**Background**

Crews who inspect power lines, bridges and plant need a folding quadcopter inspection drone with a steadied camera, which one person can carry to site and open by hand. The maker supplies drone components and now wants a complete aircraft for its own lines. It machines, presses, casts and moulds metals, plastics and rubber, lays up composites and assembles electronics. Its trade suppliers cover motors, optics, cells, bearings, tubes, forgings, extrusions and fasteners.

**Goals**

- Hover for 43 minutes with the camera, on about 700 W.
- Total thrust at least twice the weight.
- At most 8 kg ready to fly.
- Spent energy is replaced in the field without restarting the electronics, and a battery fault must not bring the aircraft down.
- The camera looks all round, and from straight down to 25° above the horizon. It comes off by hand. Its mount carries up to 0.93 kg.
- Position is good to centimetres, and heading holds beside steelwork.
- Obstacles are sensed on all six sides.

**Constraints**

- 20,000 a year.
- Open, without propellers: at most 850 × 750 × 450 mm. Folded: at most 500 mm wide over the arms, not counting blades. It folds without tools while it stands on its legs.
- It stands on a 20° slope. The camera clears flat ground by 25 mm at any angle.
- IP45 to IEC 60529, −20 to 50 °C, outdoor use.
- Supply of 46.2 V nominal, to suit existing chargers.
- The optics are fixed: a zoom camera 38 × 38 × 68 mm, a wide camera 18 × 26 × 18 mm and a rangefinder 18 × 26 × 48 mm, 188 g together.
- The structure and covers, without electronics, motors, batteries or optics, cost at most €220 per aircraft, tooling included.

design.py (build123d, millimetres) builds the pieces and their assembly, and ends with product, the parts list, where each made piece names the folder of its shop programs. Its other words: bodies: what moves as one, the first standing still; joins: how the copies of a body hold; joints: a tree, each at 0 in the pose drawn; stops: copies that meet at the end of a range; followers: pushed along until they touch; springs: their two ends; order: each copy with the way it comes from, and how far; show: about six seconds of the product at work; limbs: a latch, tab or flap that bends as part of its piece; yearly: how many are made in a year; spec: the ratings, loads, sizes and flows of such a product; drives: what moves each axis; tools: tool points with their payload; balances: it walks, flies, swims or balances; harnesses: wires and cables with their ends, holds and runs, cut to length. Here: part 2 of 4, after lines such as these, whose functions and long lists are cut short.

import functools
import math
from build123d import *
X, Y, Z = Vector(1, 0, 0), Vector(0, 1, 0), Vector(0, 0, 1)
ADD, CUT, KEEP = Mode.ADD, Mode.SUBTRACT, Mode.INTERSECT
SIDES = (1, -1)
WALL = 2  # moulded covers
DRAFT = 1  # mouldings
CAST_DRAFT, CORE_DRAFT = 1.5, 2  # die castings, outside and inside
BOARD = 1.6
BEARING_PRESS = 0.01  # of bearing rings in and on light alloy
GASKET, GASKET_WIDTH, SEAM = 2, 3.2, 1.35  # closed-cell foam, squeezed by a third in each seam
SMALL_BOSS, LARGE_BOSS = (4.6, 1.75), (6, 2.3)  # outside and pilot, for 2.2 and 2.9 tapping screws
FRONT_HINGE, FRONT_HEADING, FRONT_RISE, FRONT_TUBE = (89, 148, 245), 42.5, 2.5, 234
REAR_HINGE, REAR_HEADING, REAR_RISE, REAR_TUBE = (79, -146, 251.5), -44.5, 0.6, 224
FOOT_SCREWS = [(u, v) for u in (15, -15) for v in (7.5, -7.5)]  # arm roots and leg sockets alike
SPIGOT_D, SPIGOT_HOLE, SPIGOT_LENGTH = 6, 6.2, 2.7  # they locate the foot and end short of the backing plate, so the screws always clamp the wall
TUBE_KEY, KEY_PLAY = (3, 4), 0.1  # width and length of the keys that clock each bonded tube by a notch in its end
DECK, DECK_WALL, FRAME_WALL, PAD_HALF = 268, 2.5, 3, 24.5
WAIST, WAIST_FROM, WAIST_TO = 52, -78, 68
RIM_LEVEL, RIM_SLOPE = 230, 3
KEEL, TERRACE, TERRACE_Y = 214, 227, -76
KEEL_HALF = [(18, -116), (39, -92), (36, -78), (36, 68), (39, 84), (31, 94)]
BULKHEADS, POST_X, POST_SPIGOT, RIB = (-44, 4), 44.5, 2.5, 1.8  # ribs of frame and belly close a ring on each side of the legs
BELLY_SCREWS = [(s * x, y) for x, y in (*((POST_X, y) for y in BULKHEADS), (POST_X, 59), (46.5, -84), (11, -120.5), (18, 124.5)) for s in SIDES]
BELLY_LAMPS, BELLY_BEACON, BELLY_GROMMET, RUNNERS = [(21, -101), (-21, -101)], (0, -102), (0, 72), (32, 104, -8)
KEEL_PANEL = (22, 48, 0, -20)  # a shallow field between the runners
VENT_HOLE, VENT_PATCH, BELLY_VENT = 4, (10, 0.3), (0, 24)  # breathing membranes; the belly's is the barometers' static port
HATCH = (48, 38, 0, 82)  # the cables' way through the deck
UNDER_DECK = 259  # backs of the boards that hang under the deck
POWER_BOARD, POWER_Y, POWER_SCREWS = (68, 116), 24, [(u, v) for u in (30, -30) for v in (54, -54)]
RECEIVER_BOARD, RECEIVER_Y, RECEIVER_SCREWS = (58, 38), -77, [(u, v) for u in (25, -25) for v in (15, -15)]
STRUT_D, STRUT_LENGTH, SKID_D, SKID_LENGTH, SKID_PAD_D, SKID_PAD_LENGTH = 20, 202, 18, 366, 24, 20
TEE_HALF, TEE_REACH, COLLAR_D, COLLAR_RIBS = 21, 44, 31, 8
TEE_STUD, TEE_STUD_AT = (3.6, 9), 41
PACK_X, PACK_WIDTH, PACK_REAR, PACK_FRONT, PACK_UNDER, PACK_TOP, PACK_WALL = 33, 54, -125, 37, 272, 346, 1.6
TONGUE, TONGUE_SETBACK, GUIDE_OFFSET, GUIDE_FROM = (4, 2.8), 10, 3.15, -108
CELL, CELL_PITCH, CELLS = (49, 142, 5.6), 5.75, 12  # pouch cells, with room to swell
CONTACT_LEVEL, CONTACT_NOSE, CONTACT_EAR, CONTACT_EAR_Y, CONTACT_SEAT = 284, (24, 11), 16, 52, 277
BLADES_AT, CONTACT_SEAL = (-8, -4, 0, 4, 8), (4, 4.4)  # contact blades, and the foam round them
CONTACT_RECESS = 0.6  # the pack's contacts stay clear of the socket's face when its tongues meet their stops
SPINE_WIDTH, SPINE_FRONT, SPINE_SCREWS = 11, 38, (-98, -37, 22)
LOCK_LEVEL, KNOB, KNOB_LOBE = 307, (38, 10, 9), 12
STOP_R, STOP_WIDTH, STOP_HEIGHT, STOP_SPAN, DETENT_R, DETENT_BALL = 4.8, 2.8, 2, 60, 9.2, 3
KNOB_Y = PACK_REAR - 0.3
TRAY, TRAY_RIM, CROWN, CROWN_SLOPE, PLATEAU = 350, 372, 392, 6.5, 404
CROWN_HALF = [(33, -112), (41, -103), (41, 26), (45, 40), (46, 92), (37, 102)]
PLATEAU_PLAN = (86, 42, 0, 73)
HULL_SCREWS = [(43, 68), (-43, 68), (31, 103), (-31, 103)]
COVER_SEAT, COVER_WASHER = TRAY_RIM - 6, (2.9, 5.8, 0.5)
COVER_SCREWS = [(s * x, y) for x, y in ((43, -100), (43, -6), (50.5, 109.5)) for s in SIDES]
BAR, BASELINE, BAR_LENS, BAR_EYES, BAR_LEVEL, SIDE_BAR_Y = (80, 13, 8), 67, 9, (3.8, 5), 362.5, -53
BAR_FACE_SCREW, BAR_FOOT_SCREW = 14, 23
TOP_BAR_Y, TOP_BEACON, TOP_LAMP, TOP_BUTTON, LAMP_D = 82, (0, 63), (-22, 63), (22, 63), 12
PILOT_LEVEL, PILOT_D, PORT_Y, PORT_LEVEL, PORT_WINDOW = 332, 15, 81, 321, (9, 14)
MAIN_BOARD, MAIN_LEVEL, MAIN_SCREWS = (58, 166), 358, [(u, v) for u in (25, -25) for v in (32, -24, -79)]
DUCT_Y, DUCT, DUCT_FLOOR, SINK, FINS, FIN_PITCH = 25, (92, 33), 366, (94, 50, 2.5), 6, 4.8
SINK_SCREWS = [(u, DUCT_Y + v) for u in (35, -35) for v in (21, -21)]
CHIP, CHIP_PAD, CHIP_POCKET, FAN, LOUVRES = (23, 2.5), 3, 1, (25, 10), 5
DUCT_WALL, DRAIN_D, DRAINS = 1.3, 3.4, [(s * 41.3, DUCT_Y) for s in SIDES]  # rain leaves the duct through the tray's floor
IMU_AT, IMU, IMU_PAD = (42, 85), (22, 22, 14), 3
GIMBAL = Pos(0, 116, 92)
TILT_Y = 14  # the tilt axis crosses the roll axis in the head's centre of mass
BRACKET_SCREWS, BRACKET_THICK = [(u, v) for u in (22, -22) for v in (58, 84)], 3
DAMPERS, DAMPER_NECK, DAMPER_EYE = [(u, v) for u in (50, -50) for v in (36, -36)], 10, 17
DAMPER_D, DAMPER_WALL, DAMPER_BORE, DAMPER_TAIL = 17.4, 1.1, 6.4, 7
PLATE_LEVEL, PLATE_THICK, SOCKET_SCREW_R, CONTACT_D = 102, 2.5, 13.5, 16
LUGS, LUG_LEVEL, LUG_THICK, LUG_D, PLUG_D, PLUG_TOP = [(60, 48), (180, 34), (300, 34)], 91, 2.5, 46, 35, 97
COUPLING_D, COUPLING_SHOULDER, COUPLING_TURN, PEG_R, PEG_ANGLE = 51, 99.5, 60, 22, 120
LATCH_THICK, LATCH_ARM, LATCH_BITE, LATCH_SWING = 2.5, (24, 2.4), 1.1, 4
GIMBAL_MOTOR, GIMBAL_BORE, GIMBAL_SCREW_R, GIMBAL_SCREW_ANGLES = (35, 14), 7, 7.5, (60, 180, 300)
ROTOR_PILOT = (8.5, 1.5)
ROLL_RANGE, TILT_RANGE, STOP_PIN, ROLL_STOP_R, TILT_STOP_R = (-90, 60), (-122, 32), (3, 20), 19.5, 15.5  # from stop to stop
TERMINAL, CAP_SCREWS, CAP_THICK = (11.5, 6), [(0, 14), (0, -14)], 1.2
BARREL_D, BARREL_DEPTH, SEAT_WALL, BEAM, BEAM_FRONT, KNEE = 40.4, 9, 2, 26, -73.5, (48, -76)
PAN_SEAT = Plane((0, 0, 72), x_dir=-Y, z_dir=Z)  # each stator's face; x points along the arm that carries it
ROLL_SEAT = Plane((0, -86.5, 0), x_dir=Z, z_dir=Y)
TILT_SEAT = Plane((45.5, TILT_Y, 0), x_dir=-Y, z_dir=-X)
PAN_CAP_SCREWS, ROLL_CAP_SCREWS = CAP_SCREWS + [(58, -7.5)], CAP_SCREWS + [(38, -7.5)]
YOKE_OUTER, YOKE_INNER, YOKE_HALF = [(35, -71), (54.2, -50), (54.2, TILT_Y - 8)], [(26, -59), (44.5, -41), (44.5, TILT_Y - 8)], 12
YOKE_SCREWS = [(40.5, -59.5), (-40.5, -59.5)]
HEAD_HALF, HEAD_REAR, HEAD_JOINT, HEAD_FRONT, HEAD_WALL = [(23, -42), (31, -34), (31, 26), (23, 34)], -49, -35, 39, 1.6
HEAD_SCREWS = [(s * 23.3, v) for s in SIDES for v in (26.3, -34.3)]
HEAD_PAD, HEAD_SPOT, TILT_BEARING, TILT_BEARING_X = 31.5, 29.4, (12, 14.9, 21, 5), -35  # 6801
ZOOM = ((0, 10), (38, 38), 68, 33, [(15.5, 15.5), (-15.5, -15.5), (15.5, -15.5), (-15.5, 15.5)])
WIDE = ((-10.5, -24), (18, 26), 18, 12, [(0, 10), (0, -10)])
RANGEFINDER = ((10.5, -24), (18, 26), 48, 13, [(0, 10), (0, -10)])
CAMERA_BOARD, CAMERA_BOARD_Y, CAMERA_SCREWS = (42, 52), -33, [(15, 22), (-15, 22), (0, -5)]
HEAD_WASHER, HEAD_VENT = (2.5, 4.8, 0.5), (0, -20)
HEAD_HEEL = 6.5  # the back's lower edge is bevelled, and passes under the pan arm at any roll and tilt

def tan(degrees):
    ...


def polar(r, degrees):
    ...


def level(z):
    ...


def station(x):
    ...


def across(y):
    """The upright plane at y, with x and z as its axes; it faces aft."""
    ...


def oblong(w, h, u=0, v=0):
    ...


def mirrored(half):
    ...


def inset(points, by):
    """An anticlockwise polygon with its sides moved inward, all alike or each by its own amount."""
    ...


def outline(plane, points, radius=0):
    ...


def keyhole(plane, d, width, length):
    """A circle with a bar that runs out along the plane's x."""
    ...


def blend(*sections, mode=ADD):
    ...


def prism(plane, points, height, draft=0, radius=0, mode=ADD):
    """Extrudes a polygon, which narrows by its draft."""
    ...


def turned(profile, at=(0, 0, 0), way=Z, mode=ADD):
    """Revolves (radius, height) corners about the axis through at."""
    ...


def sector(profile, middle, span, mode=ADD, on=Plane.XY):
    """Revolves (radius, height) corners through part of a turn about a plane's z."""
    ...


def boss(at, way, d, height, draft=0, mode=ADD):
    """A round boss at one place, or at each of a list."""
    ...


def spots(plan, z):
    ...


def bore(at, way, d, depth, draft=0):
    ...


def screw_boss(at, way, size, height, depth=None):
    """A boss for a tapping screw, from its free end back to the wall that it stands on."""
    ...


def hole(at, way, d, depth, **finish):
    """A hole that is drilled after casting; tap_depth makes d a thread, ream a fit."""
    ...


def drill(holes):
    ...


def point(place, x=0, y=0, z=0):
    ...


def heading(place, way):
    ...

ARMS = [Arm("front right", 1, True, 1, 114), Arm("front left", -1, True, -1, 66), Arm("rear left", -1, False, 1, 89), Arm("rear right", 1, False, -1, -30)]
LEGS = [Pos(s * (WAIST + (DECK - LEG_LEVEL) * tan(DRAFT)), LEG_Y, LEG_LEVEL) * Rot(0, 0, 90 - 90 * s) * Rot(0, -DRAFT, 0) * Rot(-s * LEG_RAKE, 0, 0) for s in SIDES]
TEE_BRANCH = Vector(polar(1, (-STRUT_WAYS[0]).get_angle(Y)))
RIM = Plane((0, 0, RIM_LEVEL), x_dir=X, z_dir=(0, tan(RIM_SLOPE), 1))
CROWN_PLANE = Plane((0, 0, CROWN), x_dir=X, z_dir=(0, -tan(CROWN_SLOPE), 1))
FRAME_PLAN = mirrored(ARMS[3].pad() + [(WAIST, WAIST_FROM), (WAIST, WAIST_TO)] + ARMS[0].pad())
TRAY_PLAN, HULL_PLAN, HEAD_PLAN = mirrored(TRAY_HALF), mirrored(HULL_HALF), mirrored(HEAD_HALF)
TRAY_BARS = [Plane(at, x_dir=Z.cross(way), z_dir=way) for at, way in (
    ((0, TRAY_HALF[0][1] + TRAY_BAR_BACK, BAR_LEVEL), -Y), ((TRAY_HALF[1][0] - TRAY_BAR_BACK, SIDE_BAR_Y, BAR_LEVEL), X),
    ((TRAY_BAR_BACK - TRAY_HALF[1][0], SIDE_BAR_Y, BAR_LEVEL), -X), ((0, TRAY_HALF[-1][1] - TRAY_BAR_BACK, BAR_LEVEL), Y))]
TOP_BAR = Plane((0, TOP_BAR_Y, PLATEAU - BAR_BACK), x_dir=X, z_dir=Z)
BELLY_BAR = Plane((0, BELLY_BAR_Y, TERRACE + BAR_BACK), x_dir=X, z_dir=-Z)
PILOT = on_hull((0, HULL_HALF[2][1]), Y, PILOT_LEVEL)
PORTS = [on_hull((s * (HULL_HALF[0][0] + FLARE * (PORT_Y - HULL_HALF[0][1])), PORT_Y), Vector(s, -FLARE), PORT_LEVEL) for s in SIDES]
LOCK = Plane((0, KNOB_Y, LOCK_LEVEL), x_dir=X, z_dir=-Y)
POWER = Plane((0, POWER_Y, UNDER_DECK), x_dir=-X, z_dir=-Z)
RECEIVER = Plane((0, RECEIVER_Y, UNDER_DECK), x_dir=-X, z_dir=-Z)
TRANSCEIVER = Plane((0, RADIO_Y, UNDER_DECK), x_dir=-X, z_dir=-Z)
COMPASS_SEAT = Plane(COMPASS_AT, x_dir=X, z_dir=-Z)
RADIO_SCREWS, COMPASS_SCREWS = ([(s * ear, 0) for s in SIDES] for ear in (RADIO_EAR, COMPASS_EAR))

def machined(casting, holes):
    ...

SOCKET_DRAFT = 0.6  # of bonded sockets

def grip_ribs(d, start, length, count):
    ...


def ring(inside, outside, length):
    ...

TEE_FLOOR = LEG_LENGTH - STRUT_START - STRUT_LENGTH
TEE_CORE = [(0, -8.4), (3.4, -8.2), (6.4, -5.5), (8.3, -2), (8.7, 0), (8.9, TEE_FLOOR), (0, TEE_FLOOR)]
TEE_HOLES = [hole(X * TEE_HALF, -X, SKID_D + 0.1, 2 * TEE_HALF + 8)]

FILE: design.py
def skid_tee_moulding():
    with BuildPart() as tee:
        turned([(0, -TEE_HALF), (SKID_D / 2 + 1.8, -TEE_HALF), (SKID_D / 2 + 2.4, -14), (SKID_D / 2 + 2.4, 14), (SKID_D / 2 + 1.8, TEE_HALF), (0, TEE_HALF)], way=X)
        turned([(0, 0), (10.6, 0), (STRUT_D / 2 + 2.5, 13), (STRUT_D / 2 + 2, TEE_REACH), (0, TEE_REACH)], way=TEE_BRANCH)
        boss(TEE_BRANCH * TEE_STUD_AT + Z * (STRUT_D / 2 + 1), Z, *TEE_STUD, 2)
        bore(TEE_BRANCH * TEE_FLOOR, TEE_BRANCH, STRUT_D + 0.1, TEE_REACH, -SOCKET_DRAFT)
        prism(Plane(TEE_BRANCH * TEE_FLOOR, x_dir=TEE_BRANCH.cross(Z), z_dir=TEE_BRANCH), oblong(2, TUBE_KEY[0], STRUT_D / 2), TUBE_KEY[1], DRAFT)
        for s in SIDES:
            bore(X * s * TEE_HALF, X * -s, SKID_D - 0.3, TEE_HALF, 7.6)
        turned(TEE_CORE, way=TEE_BRANCH, mode=CUT)
    return tee.part


def make_skid_tee():
    return machined(skid_tee_moulding(), TEE_HOLES)


def make_skid_pad():
    r = SKID_PAD_D / 2
    with BuildPart() as pad:
        turned([(0, -3), (r - 2, -3), (r, -1), (r, SKID_PAD_LENGTH - 8), (r - 1.6, SKID_PAD_LENGTH - 3), (SKID_D / 2 - 0.3, SKID_PAD_LENGTH - 3), (SKID_D / 2 - 0.3, 0), (0, 0)])
    return pad.part


# ---------------------------------------------------------------- core frame and belly

def frame_plan(z, wall=0):
    """The frame's outline at a height; each arm's pad leans as its arm rises."""
    side = [REAR_RISE, DRAFT, DRAFT, DRAFT, FRONT_RISE]
    return inset(FRAME_PLAN, [wall - (DECK - z) * tan(lean) for lean in side + [DRAFT] + side[::-1] + [DRAFT]])


RIM_PLAN = frame_plan(RIM_LEVEL - 4)
BOARD_POSTS = [point(plane, u, v) for plane, screws in ((POWER, POWER_SCREWS), (RECEIVER, RECEIVER_SCREWS), (TRANSCEIVER, RADIO_SCREWS)) for u, v in screws]
BELLY_SEATS = [Vector(x, y, round(RIM_LEVEL + 1 - y * tan(RIM_SLOPE))) for x, y in BELLY_SCREWS]  # screwed together here, frame and belly are one closed box


@functools.cache
def frame_room():
    with BuildPart() as room:
        blend(*(outline(level(z), frame_plan(z, FRAME_WALL), 2) for z in (KEEL - 1, DECK - DECK_WALL)))
    return room.part


def pack_guides(z, height):
    """Two rails for each pack's tongue, and a rib across them that stops it."""
    for x in (s * PACK_X + t * GUIDE_OFFSET for s in SIDES for t in SIDES):
        prism(level(z), oblong(2, PACK_FRONT - 3 - GUIDE_FROM, x, (PACK_FRONT - 3 + GUIDE_FROM) / 2), height, DRAFT, 0.8)
    for s in SIDES:
        prism(level(z), oblong(2 * GUIDE_OFFSET, WALL, s * PACK_X, PACK_FRONT - TONGUE_SETBACK + WALL / 2), height, DRAFT)


FRAME_HOLES = [hole(point(leg, 0.2, u, v), heading(leg, -X), SPIGOT_HOLE, FRAME_WALL + 2.5) for leg in LEGS for u, v in FOOT_SCREWS]


def core_frame_moulding():
    with BuildPart() as frame:
        blend(*(outline(level(z), frame_plan(z, edge), 3) for z, edge in ((KEEL, 0), (DECK - 1, 0), (DECK, 1))))
        add(frame_room(), mode=CUT)
        split(bisect_by=RIM)
        pack_guides(DECK, PACK_UNDER - DECK)
        prism(level(DECK), oblong(*HATCH), -DECK_WALL, radius=5, mode=CUT)
        ledge = HATCH[3] - HATCH[1] / 2  # a lug in the hatch locates the hull and takes the sprue
        prism(level(DECK - DECK_WALL), oblong(12, 4.6, 0, ledge), DECK_WALL, DRAFT)
        prism(level(DECK), oblong(11.8, 2, 0, ledge + 1.2), PACK_UNDER - DECK, DRAFT)
        screw_boss(BOARD_POSTS, Z, SMALL_BOSS, DECK - WALL - UNDER_DECK)
        for seat in BELLY_SEATS:  # each post stands against the skirt
            out = Y * seat.Y if abs(seat.X) < POST_X else X * seat.X
            prism(Plane(seat + Z * (POST_SPIGOT + 0.5), x_dir=out, z_dir=Z), oblong(6, 5, 3), DECK - WALL - POST_SPIGOT - 0.5 - seat.Z, -0.55)
            screw_boss(seat, Z, LARGE_BOSS, DECK - WALL - seat.Z, 14)
        for y in BULKHEADS:
            prism(level(DECK - DECK_WALL), oblong(2 * POST_X, RIB, 0, y), -4.5, DRAFT)
        screw_boss(spots(HULL_SCREWS, DECK - 8), Z, LARGE_BOSS, 8 - WALL, 8)
        bore([(0, y, DECK) for y in SPINE_SCREWS], -Z, 3.3, DECK_WALL)
        for arm in ARMS:
            bore([point(arm.foot, 0.2, u, v) for u, v in FOOT_SCREWS], heading(arm.foot, -X), SPIGOT_HOLE + 0.1, FRAME_WALL + 0.4, 4.2)
            bore(point(arm.foot, 0.2), heading(arm.foot, -X), 16, FRAME_WALL + 0.4, 4.2)
    return frame.part


def make_core_frame():
    return machined(core_frame_moulding(), FRAME_HOLES)


def seam_gasket(plan, corners=(3, 2), thick=GASKET, width=GASKET_WIDTH):
    with BuildPart() as gasket:
        prism(level(0), plan, thick, radius=corners[0])
        prism(level(0), inset(plan, width), thick, radius=corners[1], mode=CUT)
    return gasket.part


def make_belly_gasket():
    return seam_gasket(RIM_PLAN)


def bar_windows(bar):
    for u, d in ((BASELINE / 2, BAR_LENS), BAR_EYES):
        bore([point(bar, s * u) for s in SIDES], bar.z_dir, d + 0.3, 5)


def make_window_gasket():
    with BuildPart() as gasket:
        with BuildSketch():
            SlotCenterToCenter(BASELINE, BAR_LENS + 2 * GASKET_WIDTH)
            SlotCenterToCenter(2 * BAR_EYES[0], BAR_EYES[1], mode=CUT)
            for pitch, d in ((BASELINE, BAR_LENS), (2 * BAR_FACE_SCREW, SMALL_BOSS[0] + 0.4)):
                with GridLocations(pitch, 1, 2, 1):
                    Circle(d / 2, mode=CUT)
        extrude(amount=GASKET)
    return gasket.part


def bar_face_bosses(bar):
    screw_boss([point(bar, s * BAR_FACE_SCREW, 0, WALL - BAR[2]) for s in SIDES], bar.z_dir, SMALL_BOSS, BAR[2] - WALL + SEAM + 0.3)


@functools.cache
def belly_form(wall):
    """The keel's skin, or with a wall the room in it."""
    with BuildPart() as form:
        blend(outline(level(KEEL + wall), inset(mirrored(KEEL_HALF), wall * 0.4), 3), outline(RIM.offset(-SEAM - 3 + wall * 0.7), inset(RIM_PLAN, wall + 0.3), 3),
              outline(RIM.offset(-SEAM + wall / 2), inset(RIM_PLAN, wall), 3))
        step = [(-140, KEEL - 1), (TERRACE_Y + 10 + wall, KEEL - 1), (TERRACE_Y + 10 + wall, KEEL + wall / 2), (TERRACE_Y + wall / 2, TERRACE + wall), (-140, TERRACE + wall)]
        prism(station(-70), step, 140, mode=CUT)
    return form.part


def make_belly_cover():
    with BuildPart() as belly:
        add(belly_form(0))
        add(belly_form(WALL), mode=CUT)
        with BuildPart():
            for seat in BELLY_SEATS:  # those beside the legs take the frame's posts in a socket
                top = seat + Z * POST_SPIGOT * (seat.Y in BULKHEADS)
                boss(top, -Z, 9.2, top.Z - KEEL, -0.6)
            for y in BULKHEADS:
                prism(level(KEEL), oblong(2 * WAIST, RIB, 0, y), TERRACE - KEEL, 0.6)
            with BuildPart(mode=KEEP):
                add(belly_form(WALL / 2))
                prism(RIM.offset(-SEAM), oblong(200, 300), 60)
        bore([seat - Z * WALL for seat in BELLY_SEATS], -Z, 6.2, 25, -0.6)
        bore(BELLY_SEATS, -Z, 3.3, WALL)
        bore(BELLY_SEATS, Z, LARGE_BOSS[0] + 0.2, POST_SPIGOT, -DRAFT)
        bore((*BELLY_VENT, KEEL), Z, VENT_HOLE, WALL)
        boss(spots(BRACKET_SCREWS, KEEL + 1), Z, 8, 7.5, DRAFT)
        bore(spots(BRACKET_SCREWS, KEEL), Z, 4, 6.8)
        bar_face_bosses(BELLY_BAR)
        bar_windows(BELLY_BAR)
        bore(spots(BELLY_LAMPS + [BELLY_BEACON], TERRACE), Z, LAMP_D + 0.2, WALL)
        bore((*BELLY_GROMMET, KEEL), Z, 8, WALL)
        prism(level(KEEL), oblong(*KEEL_PANEL), 0.4, 30, 2, CUT)
        gauge, length, middle = RUNNERS
        for s in SIDES:
            prism(level(KEEL), oblong(2.4, length, s * gauge / 2, middle), -1, 15, 1)
    return belly.part


def bare_board(size, screws, hole_d):
    with BuildPart() as board:
        with BuildSketch():
            RectangleRounded(*size, 3)
            with Locations(*screws):
                Circle(hole_d / 2, mode=CUT)
        extrude(amount=BOARD)
    return board.part


def make_power_board():
    return bare_board(POWER_BOARD, POWER_SCREWS, 2.7)


def make_receiver_board():
    return bare_board(RECEIVER_BOARD, RECEIVER_SCREWS, 2.7)


def make_main_board():
    return bare_board(MAIN_BOARD, MAIN_SCREWS, 2.7)


def make_camera_board():
    return bare_board(CAMERA_BOARD, CAMERA_SCREWS, 2.7)


# ---------------------------------------------------------------- batteries, spine and lock

PACK_MIDDLE = ((PACK_REAR + PACK_FRONT) / 2, (PACK_UNDER + PACK_TOP) / 2)
PACK_SIDE = oblong(PACK_FRONT - PACK_REAR, PACK_TOP - PACK_UNDER, *PACK_MIDDLE)
GAUGE, GAUGE_LEVEL = (26, 5), 283  # the charge display; its seal lies above the case's inside corner
GAUGE_SEAT = PACK_REAR + PACK_WALL + SEAM + 0.1  # with room for the wall's draft
NOTCH_DRAFT = 3


def pack_form(side, wall):
    """Half a pack's skin, or with a wall the room in it."""
    rows = ((0, 0), (PACK_WIDTH / 2 - 2.5 - wall * 0.4, 0.3), (PACK_WIDTH / 2 - wall, 2.8 - wall * 0.6))
    with BuildPart() as form:
        blend(*(outline(station(side * x), inset(PACK_SIDE, wall + by), 5 - wall - by / 2) for x, by in rows))
    return form.part


def pack_windows(side, depth):
    """Notches for the contacts and the charge display; their ends locate both."""
    with BuildPart() as windows:
        for y, z, (width, height) in ((PACK_FRONT, CONTACT_LEVEL, CONTACT_NOSE), (PACK_REAR, GAUGE_LEVEL, GAUGE)):
            reach = width / 2 + 2.1
            prism(station(-side * 2), oblong(depth, height + 0.1 + 2 * reach * tan(NOTCH_DRAFT), y, z), side * reach, NOTCH_DRAFT)
    return windows.part


def pack_half(side):
    half = side * PACK_WIDTH / 2
    with BuildPart() as shell:
        add(pack_form(side, 0))
        add(pack_form(side, PACK_WALL), mode=CUT)
        for z in (PACK_UNDER - TONGUE[1] / 2 + 0.3, PACK_TOP + TONGUE[1] / 2 - 0.3):
            prism(station(0), oblong(PACK_FRONT - PACK_REAR - 2 * TONGUE_SETBACK, TONGUE[1] + 0.6, PACK_MIDDLE[0], z), side * TONGUE[0] / 2, radius=0.5)
        # the step that locates the halves for welding
        with BuildPart(mode=ADD if side > 0 else CUT):
            prism(station(0), inset(PACK_SIDE, 0.8), -1, radius=4.2)
            prism(station(0), inset(PACK_SIDE, PACK_WALL + (side < 0)), -1, radius=3.4, mode=CUT)
        add(pack_windows(side, 5), mode=CUT)
        for k in range(4):  # finger grips
            prism(station(half), oblong(2, 40, PACK_REAR + 12 + 5 * k, PACK_MIDDLE[1]), -side * 0.4, 20, 0.9, CUT)
    return shell.part


def make_battery_case():
    return pack_half(1)


def make_battery_lid():
    return pack_half(-1)


def make_cell_stack():
    """Twelve pouch cells between two pads, with the management board, its contacts and the charge display."""
    rear, height = GAUGE_SEAT, PACK_TOP - PACK_UNDER - 2 * PACK_WALL - 0.54
    middle, board = rear + CELL[1] / 2, PACK_FRONT - PACK_WALL - 0.3
    with BuildPart() as stack:
        for k in range(CELLS):
            prism(station(-CELL[0] / 2), oblong(*CELL[1:], middle, PACK_MIDDLE[1] + CELL_PITCH * (k - (CELLS - 1) / 2)), CELL[0], radius=2.5)
        prism(level(PACK_MIDDLE[1] - height / 2), oblong(42, CELL[1] - 6, 0, middle), height, radius=3)
        prism(across(rear), oblong(40, 64, 0, PACK_MIDDLE[1]), -3)
        prism(across(board), oblong(40, 64, 0, PACK_MIDDLE[1]), 3.6)
        for s in SIDES:  # the cells' tabs
            prism(across(board), oblong(10, 62, s * 12, PACK_MIDDLE[1]), board - rear - CELL[1] + 3)
        prism(across(PACK_FRONT - CONTACT_RECESS), oblong(*CONTACT_NOSE, 0, CONTACT_LEVEL), 9 - CONTACT_RECESS)
        prism(across(rear), oblong(*GAUGE, 0, GAUGE_LEVEL), rear - PACK_REAR - 0.4)
        for x in BLADES_AT:  # a funnel leads each blade into a sprung fork, which follows it 0.6 to either side
            fork = mirrored([(1.2, -7), (1.2, -4.6), (0.55, -3.8), (0.55, -3), (1.5, 0)])
            prism(Plane((x, PACK_FRONT, CONTACT_LEVEL - 4.2)), fork, 8.4, mode=CUT)
    return stack.part


def make_gauge_seal():
    """Squeezed between the cell stack and the case, round the charge display."""
    return seam_gasket(inset(oblong(*GAUGE), -GASKET_WIDTH), (3, 0.5))


def make_battery_socket():
    with BuildPart() as socket:
        prism(across(PACK_FRONT), oblong(*CONTACT_NOSE, 0, CONTACT_LEVEL), -20, radius=1)
        prism(level(CONTACT_SEAT), oblong(2 * CONTACT_EAR + 6, 8, 0, CONTACT_EAR_Y), WALL, radius=2)
        for s in SIDES:
            bore((s * CONTACT_EAR, CONTACT_EAR_Y, CONTACT_SEAT), Z, 2.7, WALL)
        for x in BLADES_AT:
            prism(Plane((x, PACK_FRONT, CONTACT_LEVEL - 3.5)), mirrored([(0.15, -6), (0.5, -4.8), (0.5, 0)]), 7)
    return socket.part


def make_contact_seal():
    """Squeezed by a third between hull and pack, it keeps rain off the contacts and the pack against its lock."""
    return seam_gasket(inset(oblong(*CONTACT_NOSE), -CONTACT_SEAL[1]), (5, 1), *CONTACT_SEAL)


DETENT_DEPTH, DETENT_SEAT = 10, 0.5  # the spring's bore, and how far the ball drops into the knob
SPINE_REAR = KNOB_Y + 0.1


def make_spine():
    middle, height = (DECK + TRAY) / 2, TRAY - DECK
    bays = [SPINE_REAR, -68, -8, SPINE_FRONT]
    with BuildPart() as spine:
        half = SPINE_WIDTH / 2
        prism(level(DECK), mirrored([(half, SPINE_REAR), (half, SPINE_FRONT - 0.15), (0, SPINE_FRONT)]), height)
        for y0, y1 in zip(bays, bays[1:]):
            ends = (y0 + (2.5 if y0 == bays[0] else 1), y1 - (2.5 if y1 == bays[-1] else 1))
            for s in SIDES:
                prism(station(s * half), oblong(ends[1] - ends[0], height - 5, sum(ends) / 2, middle), -s * (half - 1.1), DRAFT, 3, CUT)
            prism(station(-2), oblong(y1 - y0 - 28, height - 36, (y0 + y1) / 2 + 3, middle), 4, radius=6, mode=CUT)
        for y in SPINE_SCREWS:
            for z, way in ((DECK, Z), (TRAY, -Z)):
                turned([(0, 1), (3.1, 1), (3.1, 9), (0, 11)], (0, y, z), way)
                bore((0, y, z), way, LARGE_BOSS[1], 8.5, 0.5)
        turned([(0, 1), (4, 1), (4, 9), (0, 11)], (0, SPINE_REAR, LOCK_LEVEL), Y)
        bore((0, SPINE_REAR, LOCK_LEVEL), Y, 4, 8)
        turned([(0, 1), (3.2, 1), (3.2, DETENT_DEPTH + 0.5), (0, DETENT_DEPTH + 2.5)], (0, SPINE_REAR, LOCK_LEVEL - DETENT_R), Y)
        bore((0, SPINE_REAR, LOCK_LEVEL - DETENT_R), Y, DETENT_BALL + 0.3, DETENT_DEPTH, 0.5)
        sector(oblong(STOP_WIDTH, STOP_HEIGHT + 1, STOP_R, (STOP_HEIGHT - 1) / 2), 270, STOP_SPAN, on=LOCK)
    return spine.part


def make_lock_knob():
    """A bar across both packs. Turned upright either way, it frees one pack while its lobe keeps the other."""
    length, width, height = KNOB
    with BuildPart() as knob:
        prism(level(0), oblong(length, width), height, 3, 3)
        sector([(0, 0), (KNOB_LOBE, 0), (KNOB_LOBE - 0.3, 4), (0, 4)], 270, 180)
        bore((0, 0, 0), Z, 4.2, height)
        bore((0, 0, 5.8), Z, 7.3, height, -DRAFT)
        sector(oblong(STOP_WIDTH + 0.5, 2 * STOP_HEIGHT + 0.6, STOP_R), 270, 180 + STOP_SPAN, CUT)
        for angle in (180, 270, 360):
            with Locations((*polar(DETENT_R, angle), DETENT_SEAT - DETENT_BALL / 2)):
                Sphere(DETENT_BALL / 2, mode=CUT)
        for s in SIDES:
            prism(level(height), oblong(9.6, 5.4, s * 12.2), 3 - height, DRAFT, 1.5, CUT)
    return knob.part


# ---------------------------------------------------------------- upper hull and top cover

DRAIN_TOP = DUCT_FLOOR - SINK[2] - SEAM


def tray_plan(z, wall=0):
    return inset(TRAY_PLAN, wall + abs(TRAY_RIM - z) * tan(DRAFT))


@functools.cache
def hull_form(wall):
    """The nose with the sensor tray on it, or with a wall the room in them."""
    with BuildPart() as form:
        prism(level(DECK + wall), inset(HULL_PLAN, wall - wall * tan(DRAFT)), TRAY - DECK, -DRAFT, 5 - wall)
        blend(*(outline(level(z), tray_plan(z, wall), 3) for z in (TRAY + wall, TRAY_RIM + wall)))
    return form.part


def make_upper_hull():
    floor = TRAY + WALL - 0.3
    with BuildPart() as hull:
        add(hull_form(0))
        add(hull_form(WALL), mode=CUT)
        pack_guides(TRAY, PACK_TOP + 0.3 - TRAY)
        # the floor steps up round the hatch, over its gasket
        prism(level(DECK + WALL), inset(oblong(*HATCH), -GASKET_WIDTH - WALL), SEAM, DRAFT, 10.2)
        prism(level(DECK), inset(oblong(*HATCH), -GASKET_WIDTH - 0.3), SEAM, DRAFT, 8.5, CUT)
        prism(level(DECK), oblong(*HATCH), WALL + SEAM, radius=5, mode=CUT)
        for way in (X, Y, -X, -Y):  # four ledges square the inertial module's cushion to the airframe
            prism(Plane((*IMU_AT, DECK + WALL), x_dir=way, z_dir=Z), oblong(1.9, 6, IMU[0] / 2 + 1.05), 1.8, DRAFT)
        boss(spots(DRAINS, DRAIN_TOP), -Z, DRAIN_D + 2 * WALL, DRAIN_TOP - floor, -0.6)
        bore(spots(DRAINS, DRAIN_TOP), -Z, DRAIN_D, DRAIN_TOP - TRAY, 0.6)
        bore(spots(HULL_SCREWS, DECK) + [(0, y, TRAY) for y in SPINE_SCREWS], Z, 3.3, WALL)
        screw_boss(spots(COVER_SCREWS, COVER_SEAT), -Z, LARGE_BOSS, COVER_SEAT - floor)
        screw_boss(spots(MAIN_SCREWS, MAIN_LEVEL), -Z, SMALL_BOSS, MAIN_LEVEL - floor)
        screw_boss([point(bar, s * BAR_FOOT_SCREW, -BAR[1] / 2, -BAR[2] / 2) for bar in TRAY_BARS for s in SIDES], -Z, SMALL_BOSS, BAR_LEVEL - BAR[1] / 2 - floor, 5)
        screw_boss([(x + s * CONTACT_EAR, CONTACT_EAR_Y, CONTACT_SEAT) for x in (PACK_X, -PACK_X) for s in SIDES], -Z, SMALL_BOSS, CONTACT_SEAT - DECK - WALL + 0.3)
        for bar in TRAY_BARS:
            bar_windows(bar)
        for x in (PACK_X, -PACK_X):
            prism(across(PACK_FRONT), oblong(CONTACT_NOSE[0] + 0.6, CONTACT_NOSE[1] + 0.6, x, CONTACT_LEVEL), -8, radius=1, mode=CUT)
        bore(point(PILOT, z=1), -PILOT.z_dir, PILOT_D + 0.2, WALL + 2)
        for port in PORTS:
            prism(port.offset(1), oblong(*PORT_WINDOW), -WALL - 2, radius=2, mode=CUT)
    return hull.part


def make_top_gasket():
    return seam_gasket(TRAY_PLAN)


def make_hatch_gasket():
    return seam_gasket(inset(oblong(*HATCH), -GASKET_WIDTH), (8, 5))


def make_duct_gasket():
    return seam_gasket(inset(oblong(*DUCT, 0, DUCT_Y), (DUCT_WALL - GASKET_WIDTH) / 2), (4, 1))


def make_drain_seal():
    return ring(DRAIN_D, DRAIN_D + 2 * GASKET_WIDTH, GASKET)


@functools.cache
def top_form(wall):
    """The top cover's skin, or with a wall the room under it."""
    with BuildPart() as form:
        blend(outline(level(TRAY_RIM + SEAM - wall / 2), inset(TRAY_PLAN, wall), 3), outline(level(TRAY_RIM + 4 - wall / 2), inset(TRAY_PLAN, wall + 0.1), 3),
              outline(CROWN_PLANE.offset(-wall), inset(mirrored(CROWN_HALF), wall * 0.4), 3))
        prism(level(PLATEAU - wall), inset(oblong(*PLATEAU_PLAN), wall * 0.8), -9, -12, 4)
    return form.part


def make_top_cover():
    with BuildPart() as cover:
        add(top_form(0))
        add(top_form(WALL), mode=CUT)
        with BuildPart():
            # the fan's duct, which the heat sink shuts off from the boards
            prism(level(DUCT_FLOOR + SEAM), oblong(*DUCT, 0, DUCT_Y), 36, -0.55, 3)
            prism(level(DUCT_FLOOR + SEAM), inset(oblong(*DUCT, 0, DUCT_Y), DUCT_WALL), 36, 0.55, 1.7, CUT)
            for s in SIDES:  # baffles keep the air from running back beside the fan
                prism(level(DUCT_FLOOR + SEAM), oblong(DUCT_WALL, 3, -4, DUCT_Y + s * (FAN[0] / 2 + 2)), 36, -0.55)
            prism(level(DUCT_FLOOR), oblong(3.6, 6, 0, DUCT_Y + DUCT[1] / 2), 4.6, 3, mode=CUT)
            for x, y in SINK_SCREWS:
                prism(level(DUCT_FLOOR + SEAM), oblong(DUCT_WALL, 3.4, x, y - math.copysign(3.4, y - DUCT_Y)), 36, -0.55)
            screw_boss(spots(SINK_SCREWS, DUCT_FLOOR), Z, SMALL_BOSS, 36, 8)
            screw_boss([point(COMPASS_SEAT, *at) for at in COMPASS_SCREWS], Z, SMALL_BOSS, 14, 5.5)
            boss(spots(COVER_SCREWS, COVER_SEAT), Z, 9, 36, -0.6)
            with BuildPart(mode=KEEP):
                add(top_form(WALL / 2))
                prism(level(TRAY), oblong(200, 300), TRAY_RIM + SEAM - TRAY)
        bore(spots(COVER_SCREWS, COVER_SEAT + WALL), Z, 6.1, 40, -0.6)
        bore(spots(COVER_SCREWS, COVER_SEAT), Z, 3.3, WALL)
        for s in SIDES:
            for k in range(LOUVRES):
                prism(level(TRAY_RIM + 3), oblong(17, 2.4, s * 35.5, DUCT_Y + 5.4 * (k - LOUVRES // 2)), 26, -0.6, 1, CUT)
        bar_face_bosses(TOP_BAR)
        bar_windows(TOP_BAR)
        bore(spots((TOP_BEACON, TOP_LAMP, TOP_BUTTON), PLATEAU), -Z, LAMP_D + 0.2, WALL)
    return cover.part


def make_heat_sink():
    with BuildPart() as sink:
        prism(level(DUCT_FLOOR - SINK[2]), oblong(*SINK[:2], 0, DUCT_Y), SINK[2], 3, 4)
        for s in SIDES:
            for k in range(FINS):
                prism(level(DUCT_FLOOR), oblong(30, 2, s * 23, DUCT_Y + FIN_PITCH * (k - (FINS - 1) / 2)), 11, CORE_DRAFT, 0.9)
        bore(spots(SINK_SCREWS, DUCT_FLOOR), -Z, 2.9, SINK[2], 3)
        bore(spots(DRAINS, DUCT_FLOOR), -Z, DRAIN_D, SINK[2], 3)
        prism(level(DUCT_FLOOR - SINK[2]), oblong(CHIP[0] - 1.8, CHIP[0] - 1.8, 0, DUCT_Y), CHIP_POCKET, radius=2, mode=CUT)
    return sink.part


def make_processor_pad():
    return block(CHIP[0] - 2, CHIP[0] - 2, CHIP_PAD, 2)


def make_imu_cushion():
    return block(*IMU[:2], IMU_PAD, 2)


def make_port_cover():
    with BuildPart() as cover:
        prism(level(0), oblong(21, 28), 11, 14, 5)
        prism(level(0), inset(oblong(*PORT_WINDOW), -0.3), 0.2 - WALL, radius=2.3)
        prism(level(-WALL), oblong(PORT_WINDOW[0] - 3, PORT_WINDOW[1] - 3), 9.5, DRAFT, 1, CUT)
    return cover.part


# ---------------------------------------------------------------- damped mount and coupling

DAMPER_PLACES = [point(GIMBAL, u, v, PLATE_LEVEL) for u, v in DAMPERS]
DAMPER_HEIGHT = KEEL - DAMPER_PLACES[0].Z

def make_gimbal_bracket():
    (x, front, _), (_, rear, _) = DAMPER_PLACES[:2]
    with BuildPart() as bracket:
        with BuildSketch(level(KEEL)):
            add(outline(Plane.XY, mirrored([(28, 52), (x + 4, rear - 4), (x + 4, front + 3)]), 4))
            add(outline(Plane.XY, mirrored([(14, 61), (14, 92), (x - 8, 100), (x - 5, front - 3)]), 4), mode=CUT)
            with Locations(*((at.X, at.Y) for at in DAMPER_PLACES)):
                Circle(DAMPER_EYE / 2)
                Circle(DAMPER_NECK / 2, mode=CUT)
            with Locations(*BRACKET_SCREWS):
                Circle(1.7, mode=CUT)
        extrude(amount=-BRACKET_THICK)
        for s in SIDES:  # ribs under the two prongs
            rib = [(s * u, v) for u, v in ((27, 60), (29.6, 59), (x - 7, 92), (x + 1.4, 104), (x + 1.4, front - 10), (x - 1.4, front - 10), (x - 1.4, 105), (x - 9.6, 93))]
            prism(level(KEEL - BRACKET_THICK), rib[::s], -4, 4)
    return bracket.part


def make_damper():
    """A thin hollow ball of 40 Shore A. It is buttoned into the bracket on the bench, and later pulled through the damper plate by its tail."""
    neck, inside, low, high = DAMPER_NECK / 2, DAMPER_BORE / 2, PLATE_THICK, DAMPER_HEIGHT - BRACKET_THICK
    middle, lip = (low + high) / 2, neck + 1.5
    with BuildPart() as damper:
        with BuildSketch(Plane.XZ):
            with BuildLine():
                Polyline((neck, low + DAMPER_WALL), (inside, low + DAMPER_WALL), (inside, -DAMPER_TAIL), (neck - 0.8, -DAMPER_TAIL), (neck - 0.5, -3), (lip, -1.4), (lip, 0), (neck, 0), (neck, low), (neck + 0.8, low))
                ThreePointArc((neck + 0.8, low), (DAMPER_D / 2, middle), (neck + 0.8, high))
                Polyline((neck + 0.8, high), (neck, high), (neck, DAMPER_HEIGHT), (lip, DAMPER_HEIGHT), (lip, DAMPER_HEIGHT + 1.2), (neck, DAMPER_HEIGHT + 2), (inside, DAMPER_HEIGHT + 2),
                         (inside, high - DAMPER_WALL), (neck, high - DAMPER_WALL))
                ThreePointArc((neck, high - DAMPER_WALL), (DAMPER_D / 2 - DAMPER_WALL, middle), (neck, low + DAMPER_WALL))
            make_face()
        revolve(axis=Axis.Z)
    return damper.part


SOCKET_SCREWS = [polar(SOCKET_SCREW_R, angle + 30) for angle, _ in LUGS]
PEG_D, PEG_SQUARE, PLATE_D = 3.4, 2.3, 60


def make_damper_plate():
    with BuildPart() as plate:
        with BuildSketch(level(PLATE_LEVEL)):
            Circle(PLATE_D / 2)
            for u, v in DAMPERS[:2]:
                Rectangle(2 * math.hypot(u, v), 14, rotation=math.degrees(math.atan2(v, u)))
            with Locations(*DAMPERS):
                Circle(DAMPER_EYE / 2)
                Circle(DAMPER_NECK / 2, mode=CUT)
            with Locations(*SOCKET_SCREWS):
                Circle(1.45, mode=CUT)
            Circle(CONTACT_D / 2 + 0.1, mode=CUT)
        extrude(amount=PLATE_THICK)
        span = COUPLING_TURN + 2 * math.degrees(math.asin(PEG_D / 2 / PEG_R))
        sector(oblong(PEG_D + 0.8, PLATE_THICK + 2, PEG_R, PLATE_LEVEL + PLATE_THICK / 2), PEG_ANGLE + COUPLING_TURN / 2, span, CUT)
    return plate.part


LATCH_HUB_D, LATCH_FLAT, BUTTON = 34, 15.5, (3, 9, 33, -5.5)
LATCH_ROOT = (PEG_R - 0.4, -LATCH_ARM[0])  # in line with the hook, so that the ring's push doesn't open it


def make_coupling_latch():
    """Its hook springs behind the locking ring's peg, which stands on x when locked. The ring turns only while the button is pressed."""
    (x, y), thick, flank, face = LATCH_ROOT, LATCH_ARM[1], PEG_R - PEG_SQUARE / 2, PEG_SQUARE / 2 + 0.2
    back = flank - 0.3
    with BuildPart() as latch:
        with BuildSketch():
            Circle(LATCH_HUB_D / 2)
            split(bisect_by=Plane.YZ.offset(LATCH_FLAT), keep=Keep.BOTTOM)  # room for the hook to swing
            add(outline(Plane.XY, [(-2, -14), (12, y - 5), (x + 2, y - 5), (x + 2, y), (16, y), (LATCH_FLAT - 0.5, -6)], 1))
            add(outline(Plane.XY, [(x - thick / 2, y - 1), (x + thick / 2, y - 1), (back, -face), (back, face), (flank + LATCH_BITE, face), (flank + LATCH_BITE, face + 0.8),
                                   (back - 0.9, face + 4.2), (back - thick, face + 4.2), (back - thick, -face)]))
            add(outline(Plane.XY, oblong(BUTTON[2] - back, 3, (BUTTON[2] + back) / 2, BUTTON[3])))
            add(outline(Plane.XY, oblong(*BUTTON), 1.2))
            Circle(CONTACT_D / 2 + 2.3, mode=CUT)
            with Locations(*SOCKET_SCREWS):
                Circle(1.35, mode=CUT)
        extrude(amount=LATCH_THICK)
    return latch.part


SOCKET_HOLES = [hole((x, y, PLATE_LEVEL), -Z, 2.5, 7, tap_depth=5.5) for x, y in SOCKET_SCREWS]
CUSHION_RING, LEDGE = (26, 34.4), 3
RAMPS = [(17, 0, 10), (5, 0.8, 35)]  # degrees from a ledge's nose, depth there and slope: the ramp, and its lead-in


@functools.cache
def coupling_socket_casting():
    roof = PLUG_TOP + SEAM
    with BuildPart() as socket:
        turned([(CONTACT_D / 2 + 0.1, PLATE_LEVEL), (CONTACT_D / 2 + 0.3, roof), (PLUG_D / 2 - 0.05, roof), (PLUG_D / 2 + 0.2, LUG_LEVEL + 0.4), (20.3, LUG_LEVEL + 0.4),
                (20.5, COUPLING_SHOULDER), (19, COUPLING_SHOULDER), (19, PLATE_LEVEL)])
        for angle, span in LUGS:
            sector(oblong(8, 2 * LUG_THICK + 1.4, 19, LUG_LEVEL), angle, span + 1, CUT)
    return socket.part


def make_coupling_socket():
    return machined(coupling_socket_casting(), SOCKET_HOLES)


def make_coupling_cushion():
    return ring(*CUSHION_RING, GASKET)


def make_locking_ring():
    """Three ledges with ramps lift the plug's lugs against the cushion; three tabs between them ride on the socket's shoulder."""
    foot, top, groove = LUG_LEVEL - LEDGE, PLATE_LEVEL - 0.2, LUG_D / 2 + 0.2
    with BuildPart() as lock:
        turned([(19.15, foot), (COUPLING_D / 2 + 0.9, foot), (COUPLING_D / 2 + 0.85, foot + 2), (COUPLING_D / 2, foot + 2.6), (COUPLING_D / 2 - 0.3, top), (19.15, top)])
        grip_ribs(COUPLING_D, foot + 1, 9, 18)
        bore((0, 0, foot), Z, BARREL_D + 1.2, LEDGE)
        for angle, _ in LUGS:
            sector([(18, LUG_LEVEL), (groove, LUG_LEVEL), (groove + 0.4, top), (18, top)], angle, 66, CUT)
            sector([(18, foot), (groove + 0.4, foot), (groove, COUPLING_SHOULDER), (18, COUPLING_SHOULDER)], angle + COUPLING_TURN, 60, CUT)
            for span, depth, slope in RAMPS:
                crest = angle - 30 + span
                with BuildPart(mode=CUT):
                    sector([(18, foot), (groove, foot), (groove, LUG_LEVEL + 1), (18, LUG_LEVEL + 1)], crest, 2 * span + 2)
                    split(bisect_by=Plane((0, 0, LUG_LEVEL - depth), z_dir=(*polar(tan(slope), crest - 90), 1)))
        peg = Plane((*polar(PEG_R, PEG_ANGLE), top), x_dir=polar(1, PEG_ANGLE), z_dir=Z)
        boss(peg.origin, Z, PEG_D, PLATE_THICK)
        prism(peg.offset(PLATE_THICK), oblong(PEG_SQUARE, PEG_SQUARE), LATCH_THICK + 0.3, CAST_DRAFT)
    return lock.part


# ---------------------------------------------------------------- gimbal

MOTOR_SCREWS = [polar(GIMBAL_SCREW_R, angle) for angle in GIMBAL_SCREW_ANGLES]
STATOR_HOLES = [((0, 0), 8), (TERMINAL, 7.4)] + [(at, 2.8) for at in MOTOR_SCREWS]
ROTOR_HOLES = [((0, 0), ROTOR_PILOT[0] + 0.2)] + [(at, 2.9) for at in MOTOR_SCREWS]
PAN_ROOF = PAN_SEAT.origin.Z + GIMBAL_MOTOR[1]


def make_pan_housing():
    mouth, pilot = PAN_SEAT.origin.Z + 0.7, ROTOR_HOLES[0][1] / 2
    with BuildPart() as housing:
        turned([(pilot, PAN_ROOF), (17.9, PAN_ROOF), (18.4, mouth), (BARREL_D / 2 - 0.4, mouth), (BARREL_D / 2 + 0.1, LUG_LEVEL), (PLUG_D / 2, LUG_LEVEL), (PLUG_D / 2 - 0.2, PLUG_TOP),
                (15.1, PLUG_TOP), (15.05, PLUG_TOP - BOARD), (14, PLUG_TOP - BOARD), (13.6, PAN_ROOF + SEAT_WALL), (pilot, PAN_ROOF + SEAT_WALL)])
        for angle, span in LUGS:
            sector([(16, LUG_LEVEL), (LUG_D / 2, LUG_LEVEL), (LUG_D / 2 - 0.1, LUG_LEVEL + LUG_THICK), (16, LUG_LEVEL + LUG_THICK)], angle, span)
        for u, v in MOTOR_SCREWS:
            bore(point(PAN_SEAT, u, v, GIMBAL_MOTOR[1]), Z, 2.8, SEAT_WALL)
    return housing.part


CAP_SEAT = BARREL_DEPTH - 2  # from a stator's face to the bosses that carry its cap


def stator_seat(seat, cap_screws):
    """Holes for a motor's screws, wires and terminal, and the bosses for the cap behind it."""
    for (u, v), d in STATOR_HOLES:
        bore(point(seat, u, v, 2), -seat.z_dir, d, SEAT_WALL + 2.2, -DRAFT)
    for u, v in cap_screws:
        depth = CAP_SEAT - 1 + (BEAM_FRONT - seat.origin.Y if u and seat is ROLL_SEAT else 0)
        prism(seat.offset(-CAP_SEAT), oblong(4.6, 6.8, u, v + math.copysign(1.1, v)), depth, -CAST_DRAFT, 1.5)


def cap_holes(seat, cap_screws):
    return [hole(point(seat, u, v, -CAP_SEAT), seat.z_dir, 2, 5.2, tap_depth=4.4) for u, v in cap_screws]


PAN_ARM_HOLES = cap_holes(PAN_SEAT, PAN_CAP_SCREWS) + cap_holes(ROLL_SEAT, ROLL_CAP_SCREWS)
BEAM_REAR, BEAM_TOP = ROLL_SEAT.origin.Y - BARREL_DEPTH, PAN_SEAT.origin.Z
BEAM_FACE = Plane((0, BEAM_FRONT, BEAM_TOP - BARREL_DEPTH), x_dir=X, z_dir=(0, 1, -tan(0.6)))


def beam_section(seat, offset, length, by):
    return keyhole(seat.offset(offset), BARREL_D - 2 * by, BEAM - 2 * by, length)


@functools.cache
def roll_notch():
    """The yoke's peg runs in this notch of the rim, from one roll stop to the other."""
    front, span = BEAM_FRONT - ROLL_SEAT.origin.Y, ROLL_RANGE[1] - ROLL_RANGE[0] + 2 * math.degrees(math.asin(STOP_PIN[0] / 2 / ROLL_STOP_R))
    with BuildPart() as room:
        sector([(17, front - 2.9), (ROLL_STOP_R + 2, front - 2.9), (ROLL_STOP_R + 2.2, front), (17, front)], sum(ROLL_RANGE) / 2 - 90, span, on=ROLL_SEAT)
    return room.part


@functools.cache
def pan_arm_casting():
    front = BEAM_FRONT - ROLL_SEAT.origin.Y
    with BuildPart() as arm:
        blend(beam_section(ROLL_SEAT, front, BEAM_TOP, 0), beam_section(ROLL_SEAT, -BARREL_DEPTH, BEAM_TOP, 0.6))
        prism(station(-20), [(BEAM_REAR, KNEE[0]), (KNEE[1], BEAM_TOP), (BEAM_REAR, BEAM_TOP)], 40, mode=CUT)
        split(bisect_by=BEAM_FACE, keep=Keep.BOTTOM)
        blend(beam_section(PAN_SEAT, 0, -BEAM_FRONT, 0), beam_section(PAN_SEAT, -BARREL_DEPTH, -BEAM_FRONT, 0.3))
        # the wires' way: under the pan motor, through the knee and down behind the roll motor
        blend(beam_section(PAN_SEAT, -SEAT_WALL, -BEAM_FRONT - 0.8, 2.2), beam_section(PAN_SEAT, -BARREL_DEPTH, -BEAM_FRONT - 0.5, 1.9), mode=CUT)
        blend(beam_section(ROLL_SEAT, -SEAT_WALL, 26, 2.4), beam_section(ROLL_SEAT, -BARREL_DEPTH, 26, 2.1), mode=CUT)
        blend(outline(across(BEAM_REAR), oblong(BEAM - 4.2, 47.2, 0, BEAM_TOP - 25), 1), outline(across(BEAM_FRONT - 1.8), oblong(BEAM - 5.9, 45.8, 0, BEAM_TOP - 24.8), 1), mode=CUT)
        prism(across(BEAM_FRONT - 2), oblong(14, 5.4, 0, BEAM_TOP - 4.9), -4, 3, 1.5, CUT)
        bore(ROLL_SEAT.origin, Y, GIMBAL_MOTOR[0] + 0.8, front, -CORE_DRAFT)
        add(roll_notch(), mode=CUT)
        stator_seat(PAN_SEAT, PAN_CAP_SCREWS)
        stator_seat(ROLL_SEAT, ROLL_CAP_SCREWS)
    return arm.part


def make_pan_arm():
    return machined(pan_arm_casting(), PAN_ARM_HOLES)


def cap_wells(seat, cap_screws):
    for u, v in cap_screws:
        boss(point(seat, u, v, -BARREL_DEPTH), seat.z_dir, 6.2, BARREL_DEPTH - CAP_SEAT, DRAFT)
        bore(point(seat, u, v, -CAP_SEAT - CAP_THICK), -seat.z_dir, 4.1, 3, -DRAFT)
        bore(point(seat, u, v, -CAP_SEAT), -seat.z_dir, 2.3, 3)


def make_pan_cap():
    with BuildPart() as cap:
        blend(beam_section(PAN_SEAT, -BARREL_DEPTH, -BEAM_FRONT - 0.2, 0.3), beam_section(PAN_SEAT, -BARREL_DEPTH - CAP_THICK, -BEAM_FRONT - 0.3, 0.7))
        cap_wells(PAN_SEAT, PAN_CAP_SCREWS)
    return cap.part


ROLL_CAP_BACK = [(BEAM_REAR, -25), (BEAM_REAR, KNEE[0]), (KNEE[1], BEAM_TOP)]


def make_roll_cap():
    with BuildPart() as cap:
        prism(station(-25), ROLL_CAP_BACK + [(KNEE[1] - 1.6, BEAM_TOP), (BEAM_REAR - CAP_THICK, KNEE[0] + 0.5), (BEAM_REAR - CAP_THICK, -25)], 50)
        extrude(beam_section(ROLL_SEAT, -15, BEAM_TOP + 1, 0.6), 30, dir=Y, mode=KEEP)
        cap_wells(ROLL_SEAT, ROLL_CAP_SCREWS)
    return cap.part


def make_tilt_cap():
    with BuildPart() as cap:
        boss((0, 0, -BARREL_DEPTH), -Z, BARREL_D - 1, CAP_THICK, 20)
        cap_wells(Plane.XY, CAP_SCREWS)
    return cap.part


IDLER_SEAT = Plane((-TILT_SEAT.origin.X, TILT_Y, 0), x_dir=-Y, z_dir=X)
ROLL_FACE, IDLER_FACE = ROLL_SEAT.origin.Y + GIMBAL_MOTOR[1], TILT_BEARING_X - 7.9
ROLL_CLAMP = 3.2  # under the heads of the screws into the roll motor
TILT_STOP = point(IDLER_SEAT, -TILT_STOP_R, 0, -CAP_SEAT)
YOKE_HOLES = (cap_holes(TILT_SEAT, CAP_SCREWS) + cap_holes(IDLER_SEAT, CAP_SCREWS) + [hole((x, y, YOKE_HALF), -Z, 2, 6, tap_depth=4.6) for x, y in YOKE_SCREWS]
              + [hole(point(IDLER_SEAT, z=-SEAT_WALL), X, TILT_BEARING[2], 18, ream=True), hole(TILT_STOP, X, STOP_PIN[0] - 0.03, 12, ream=True)])


def yoke_plan(end):
    half = lambda side: [(x, min(y, end)) for x, y in side]
    right = half(YOKE_OUTER) + half(YOKE_INNER)[::-1]
    return mirrored(right)


@functools.cache
def yoke_trough():
    with BuildPart() as trough:
        prism(level(YOKE_HALF), inset(yoke_plan(TILT_Y - 14.2), 1.8), 1.6 - 2 * YOKE_HALF, CAST_DRAFT, 2)
    return trough.part


@functools.cache
def yoke_casting():
    r = BARREL_D / 2 - 0.5
    with BuildPart() as yoke:
        plan = yoke_plan(TILT_Y)
        blend(*(outline(level(z), inset(plan, abs(z) * tan(CAST_DRAFT)), 4) for z in (-YOKE_HALF, 0, YOKE_HALF)))
        turned([(0, 1.5), (r, 0.3), (r, -BARREL_DEPTH), (0, -BARREL_DEPTH)], TILT_SEAT.origin, -X)
        reach = IDLER_FACE - IDLER_SEAT.origin.X
        turned([(0, reach + 0.8), (13, reach), (14, 1.5), (r, 0.3), (r, -BARREL_DEPTH), (0, -BARREL_DEPTH)], IDLER_SEAT.origin, X)
        boss((0, ROLL_FACE, 0), Y, 22, 2.5, -3)
        boss((-ROLL_STOP_R, BEAM_FRONT - 2.4, 0), Y, STOP_PIN[0], 5.8)
        with BuildPart(mode=CUT):
            add(yoke_trough())
            for x, y in YOKE_SCREWS:
                boss((x, y, YOKE_HALF), -Z, 5, 2 * YOKE_HALF, -DRAFT, CUT)
        for seat in (TILT_SEAT, IDLER_SEAT):
            bore(point(seat, z=-BARREL_DEPTH), seat.z_dir, 2 * r - 3, BARREL_DEPTH - SEAT_WALL, CORE_DRAFT)
        stator_seat(TILT_SEAT, CAP_SCREWS)
        for u, v in CAP_SCREWS:
            prism(IDLER_SEAT.offset(-CAP_SEAT), oblong(4.6, 6.8, u, v + math.copysign(1.1, v)), CAP_SEAT - 1, -CAST_DRAFT, 1.5)
        prism(IDLER_SEAT.offset(-CAP_SEAT), oblong(6.2, 6.4, -TILT_STOP_R), CAP_SEAT - 1, -CAST_DRAFT, 1.5)
        bore(point(IDLER_SEAT, z=-SEAT_WALL), X, TILT_BEARING[2] - 0.8, 14, CORE_DRAFT)
        for (u, v), d in ROTOR_HOLES:
            bore(point(ROLL_SEAT, u, v, GIMBAL_MOTOR[1]), Y, d, 5, DRAFT)
    return yoke.part


YOKE_FACED = TILT_Y - 18  # the stator's face is milled back to here


def make_yoke():
    with BuildPart() as yoke:
        add(yoke_casting())
        prism(across(YOKE_FACED), oblong(10, 50, TILT_SEAT.origin.X - 5), -50, mode=CUT)
        for u, v in MOTOR_SCREWS:
            bore(point(ROLL_SEAT, u, v, GIMBAL_MOTOR[1] + ROLL_CLAMP), Y, 5, 14)
        drill(YOKE_HOLES)
    return yoke.part


def make_yoke_lid():
    with BuildPart() as lid:
        prism(level(YOKE_HALF), inset(yoke_plan(TILT_Y - 15.6), 0.3), CAP_THICK, 10, 2)
        for x, y in YOKE_SCREWS:
            bore((x, y, YOKE_HALF), Z, 2.3, CAP_THICK)
    return lid.part


PIVOT_OUTER = IDLER_SEAT.origin.X - SEAT_WALL
PIVOT_END, PIVOT_BORE, JOURNAL_R = TILT_BEARING_X + TILT_BEARING[3], (8, 14), (TILT_BEARING[0] - 0.02) / 2  # the journal slides into its bearing and floats there
PIVOT_PROFILE = [(5.6, PIVOT_END), (JOURNAL_R, PIVOT_END - 0.8), (JOURNAL_R, TILT_BEARING_X - 0.6), (7.2, TILT_BEARING_X - 0.6), (7.2, TILT_BEARING_X - 1.5), (10.2, TILT_BEARING_X - 1.5), (10.2, IDLER_FACE), (10.52, IDLER_FACE - 0.8),
                 (10.52, PIVOT_OUTER), (11.3, PIVOT_OUTER), (11.3, PIVOT_OUTER - 1.5)]


def make_tilt_pivot():
    with BuildPart() as pivot:
        turned([(0, PIVOT_END), *PIVOT_PROFILE, (0, PIVOT_PROFILE[-1][1])])
        bore((0, 0, PIVOT_END), -Z, *PIVOT_BORE)
    return pivot.part


HEAD_HOLES = [hole((x, HEAD_JOINT, z), Y, 2.5, 8, tap_depth=6.5) for x, z in HEAD_SCREWS]
OPTICS, OPTICS_Y, SPOT_D = (ZOOM, WIDE, RANGEFINDER), HEAD_FRONT - SEAT_WALL, 20
MOTOR_PAD, BEARING_PAD = Plane((HEAD_PAD, 0, 0), x_dir=-Y, z_dir=-X), Plane((TILT_BEARING_X, 0, 0), x_dir=Y, z_dir=X)
BACK_RIM = HEAD_JOINT - SEAM


@functools.cache
def head_room():
    with BuildPart() as room:
        prism(across(HEAD_JOINT), inset(HEAD_PLAN, HEAD_WALL), HEAD_JOINT - OPTICS_Y, DRAFT, 3)
    return room.part


@functools.cache
def camera_housing_casting():
    with BuildPart() as housing:
        prism(across(HEAD_JOINT), HEAD_PLAN, HEAD_JOINT - HEAD_FRONT, DRAFT, 4.5)
        boss((HEAD_PAD, 0, 0), -X, GIMBAL_MOTOR[0], 2, -3)
        boss(BEARING_PAD.origin, X, 26, 5.5, -3)
        for angle, s in zip(TILT_RANGE, SIDES):  # two lugs meet the yoke's stop pin
            lug = Plane(point(BEARING_PAD, z=0.3), x_dir=heading(BEARING_PAD, polar(1, -angle)), z_dir=X)
            prism(lug, oblong(7, 3, TILT_STOP_R - 1.5, s * (STOP_PIN[0] / 2 + 1.56)), 5.2, -CAST_DRAFT, 0.8)
        with BuildPart(mode=CUT):
            add(head_room())
            for x, z in HEAD_SCREWS:
                corner = Plane((x, HEAD_JOINT, z), x_dir=(math.copysign(1, x), 0, math.copysign(1, z)), z_dir=Y)
                prism(corner, oblong(8, 4.6, 1.7), OPTICS_Y - HEAD_JOINT, -0.55, 2, CUT)
        for (x, z), _, _, lens, screws in OPTICS:
            boss((x, HEAD_FRONT, z), Y, lens + 2.6 + (lens > 20) * 1.6, 2.6, 3)
            bore((x, OPTICS_Y, z), Y, lens + 0.1, 5, -DRAFT)
            for u, v in screws:
                bore((x + u, OPTICS_Y, z + v), Y, 2.5, SEAT_WALL)
        bore((TILT_BEARING_X, 0, 0), X, SPOT_D - 0.4, 8, CORE_DRAFT)
        for at, d in [((0, 0), ROTOR_PILOT[0] - 0.6)] + ROTOR_HOLES[1:]:
            bore(point(MOTOR_PAD, *at), -X, d, 4, DRAFT)
    return housing.part


def make_camera_housing():
    with BuildPart() as housing:
        add(camera_housing_casting())
        bore((TILT_BEARING_X, 0, 0), X, TILT_BEARING[2] - BEARING_PRESS, TILT_BEARING[3])
        bore((TILT_BEARING_X, 0, 0), X, SPOT_D, HEAD_SPOT - TILT_BEARING_X)
        bore(MOTOR_PAD.origin, -X, ROTOR_PILOT[0], 4)
        drill(HEAD_HOLES)
    return housing.part


@functools.cache
def camera_back_form(wall):
    with BuildPart() as form:
        blend(*(outline(across(y), inset([(x, z + heel * (z < 0)) for x, z in HEAD_PLAN], by), 4.5 - wall) for y, by, heel in (
            (BACK_RIM + wall, wall, 0), (HEAD_REAR + 8 + wall * 0.4, 0.3 + wall, 0), (HEAD_REAR + 2.5 + wall * 0.8, 2.8 + wall * 0.8, HEAD_HEEL), (HEAD_REAR + WALL * bool(wall), 7.5 + wall * 0.3, HEAD_HEEL))))
    return form.part


def make_camera_back():
    """Die-cast, it sheds the board's heat and balances the optics."""
    with BuildPart() as back:
        add(camera_back_form(0))
        with BuildPart(mode=CUT):
            add(camera_back_form(HEAD_WALL))
            for x, z in HEAD_SCREWS:
                boss((x, BACK_RIM, z), -Y, 8.4, 20, -CORE_DRAFT, CUT)
        for x, z in HEAD_SCREWS:
            boss((x, BACK_RIM, z), Y, 5, SEAM, 3)
            bore((x, BACK_RIM - 1, z), -Y, 5.1, 20, -CORE_DRAFT)
            bore((x, HEAD_JOINT, z), -Y, 2.8, SEAM + 1, -3)
        bore((HEAD_VENT[0], HEAD_REAR, HEAD_VENT[1]), Y, VENT_HOLE, WALL, 3)
    return back.part
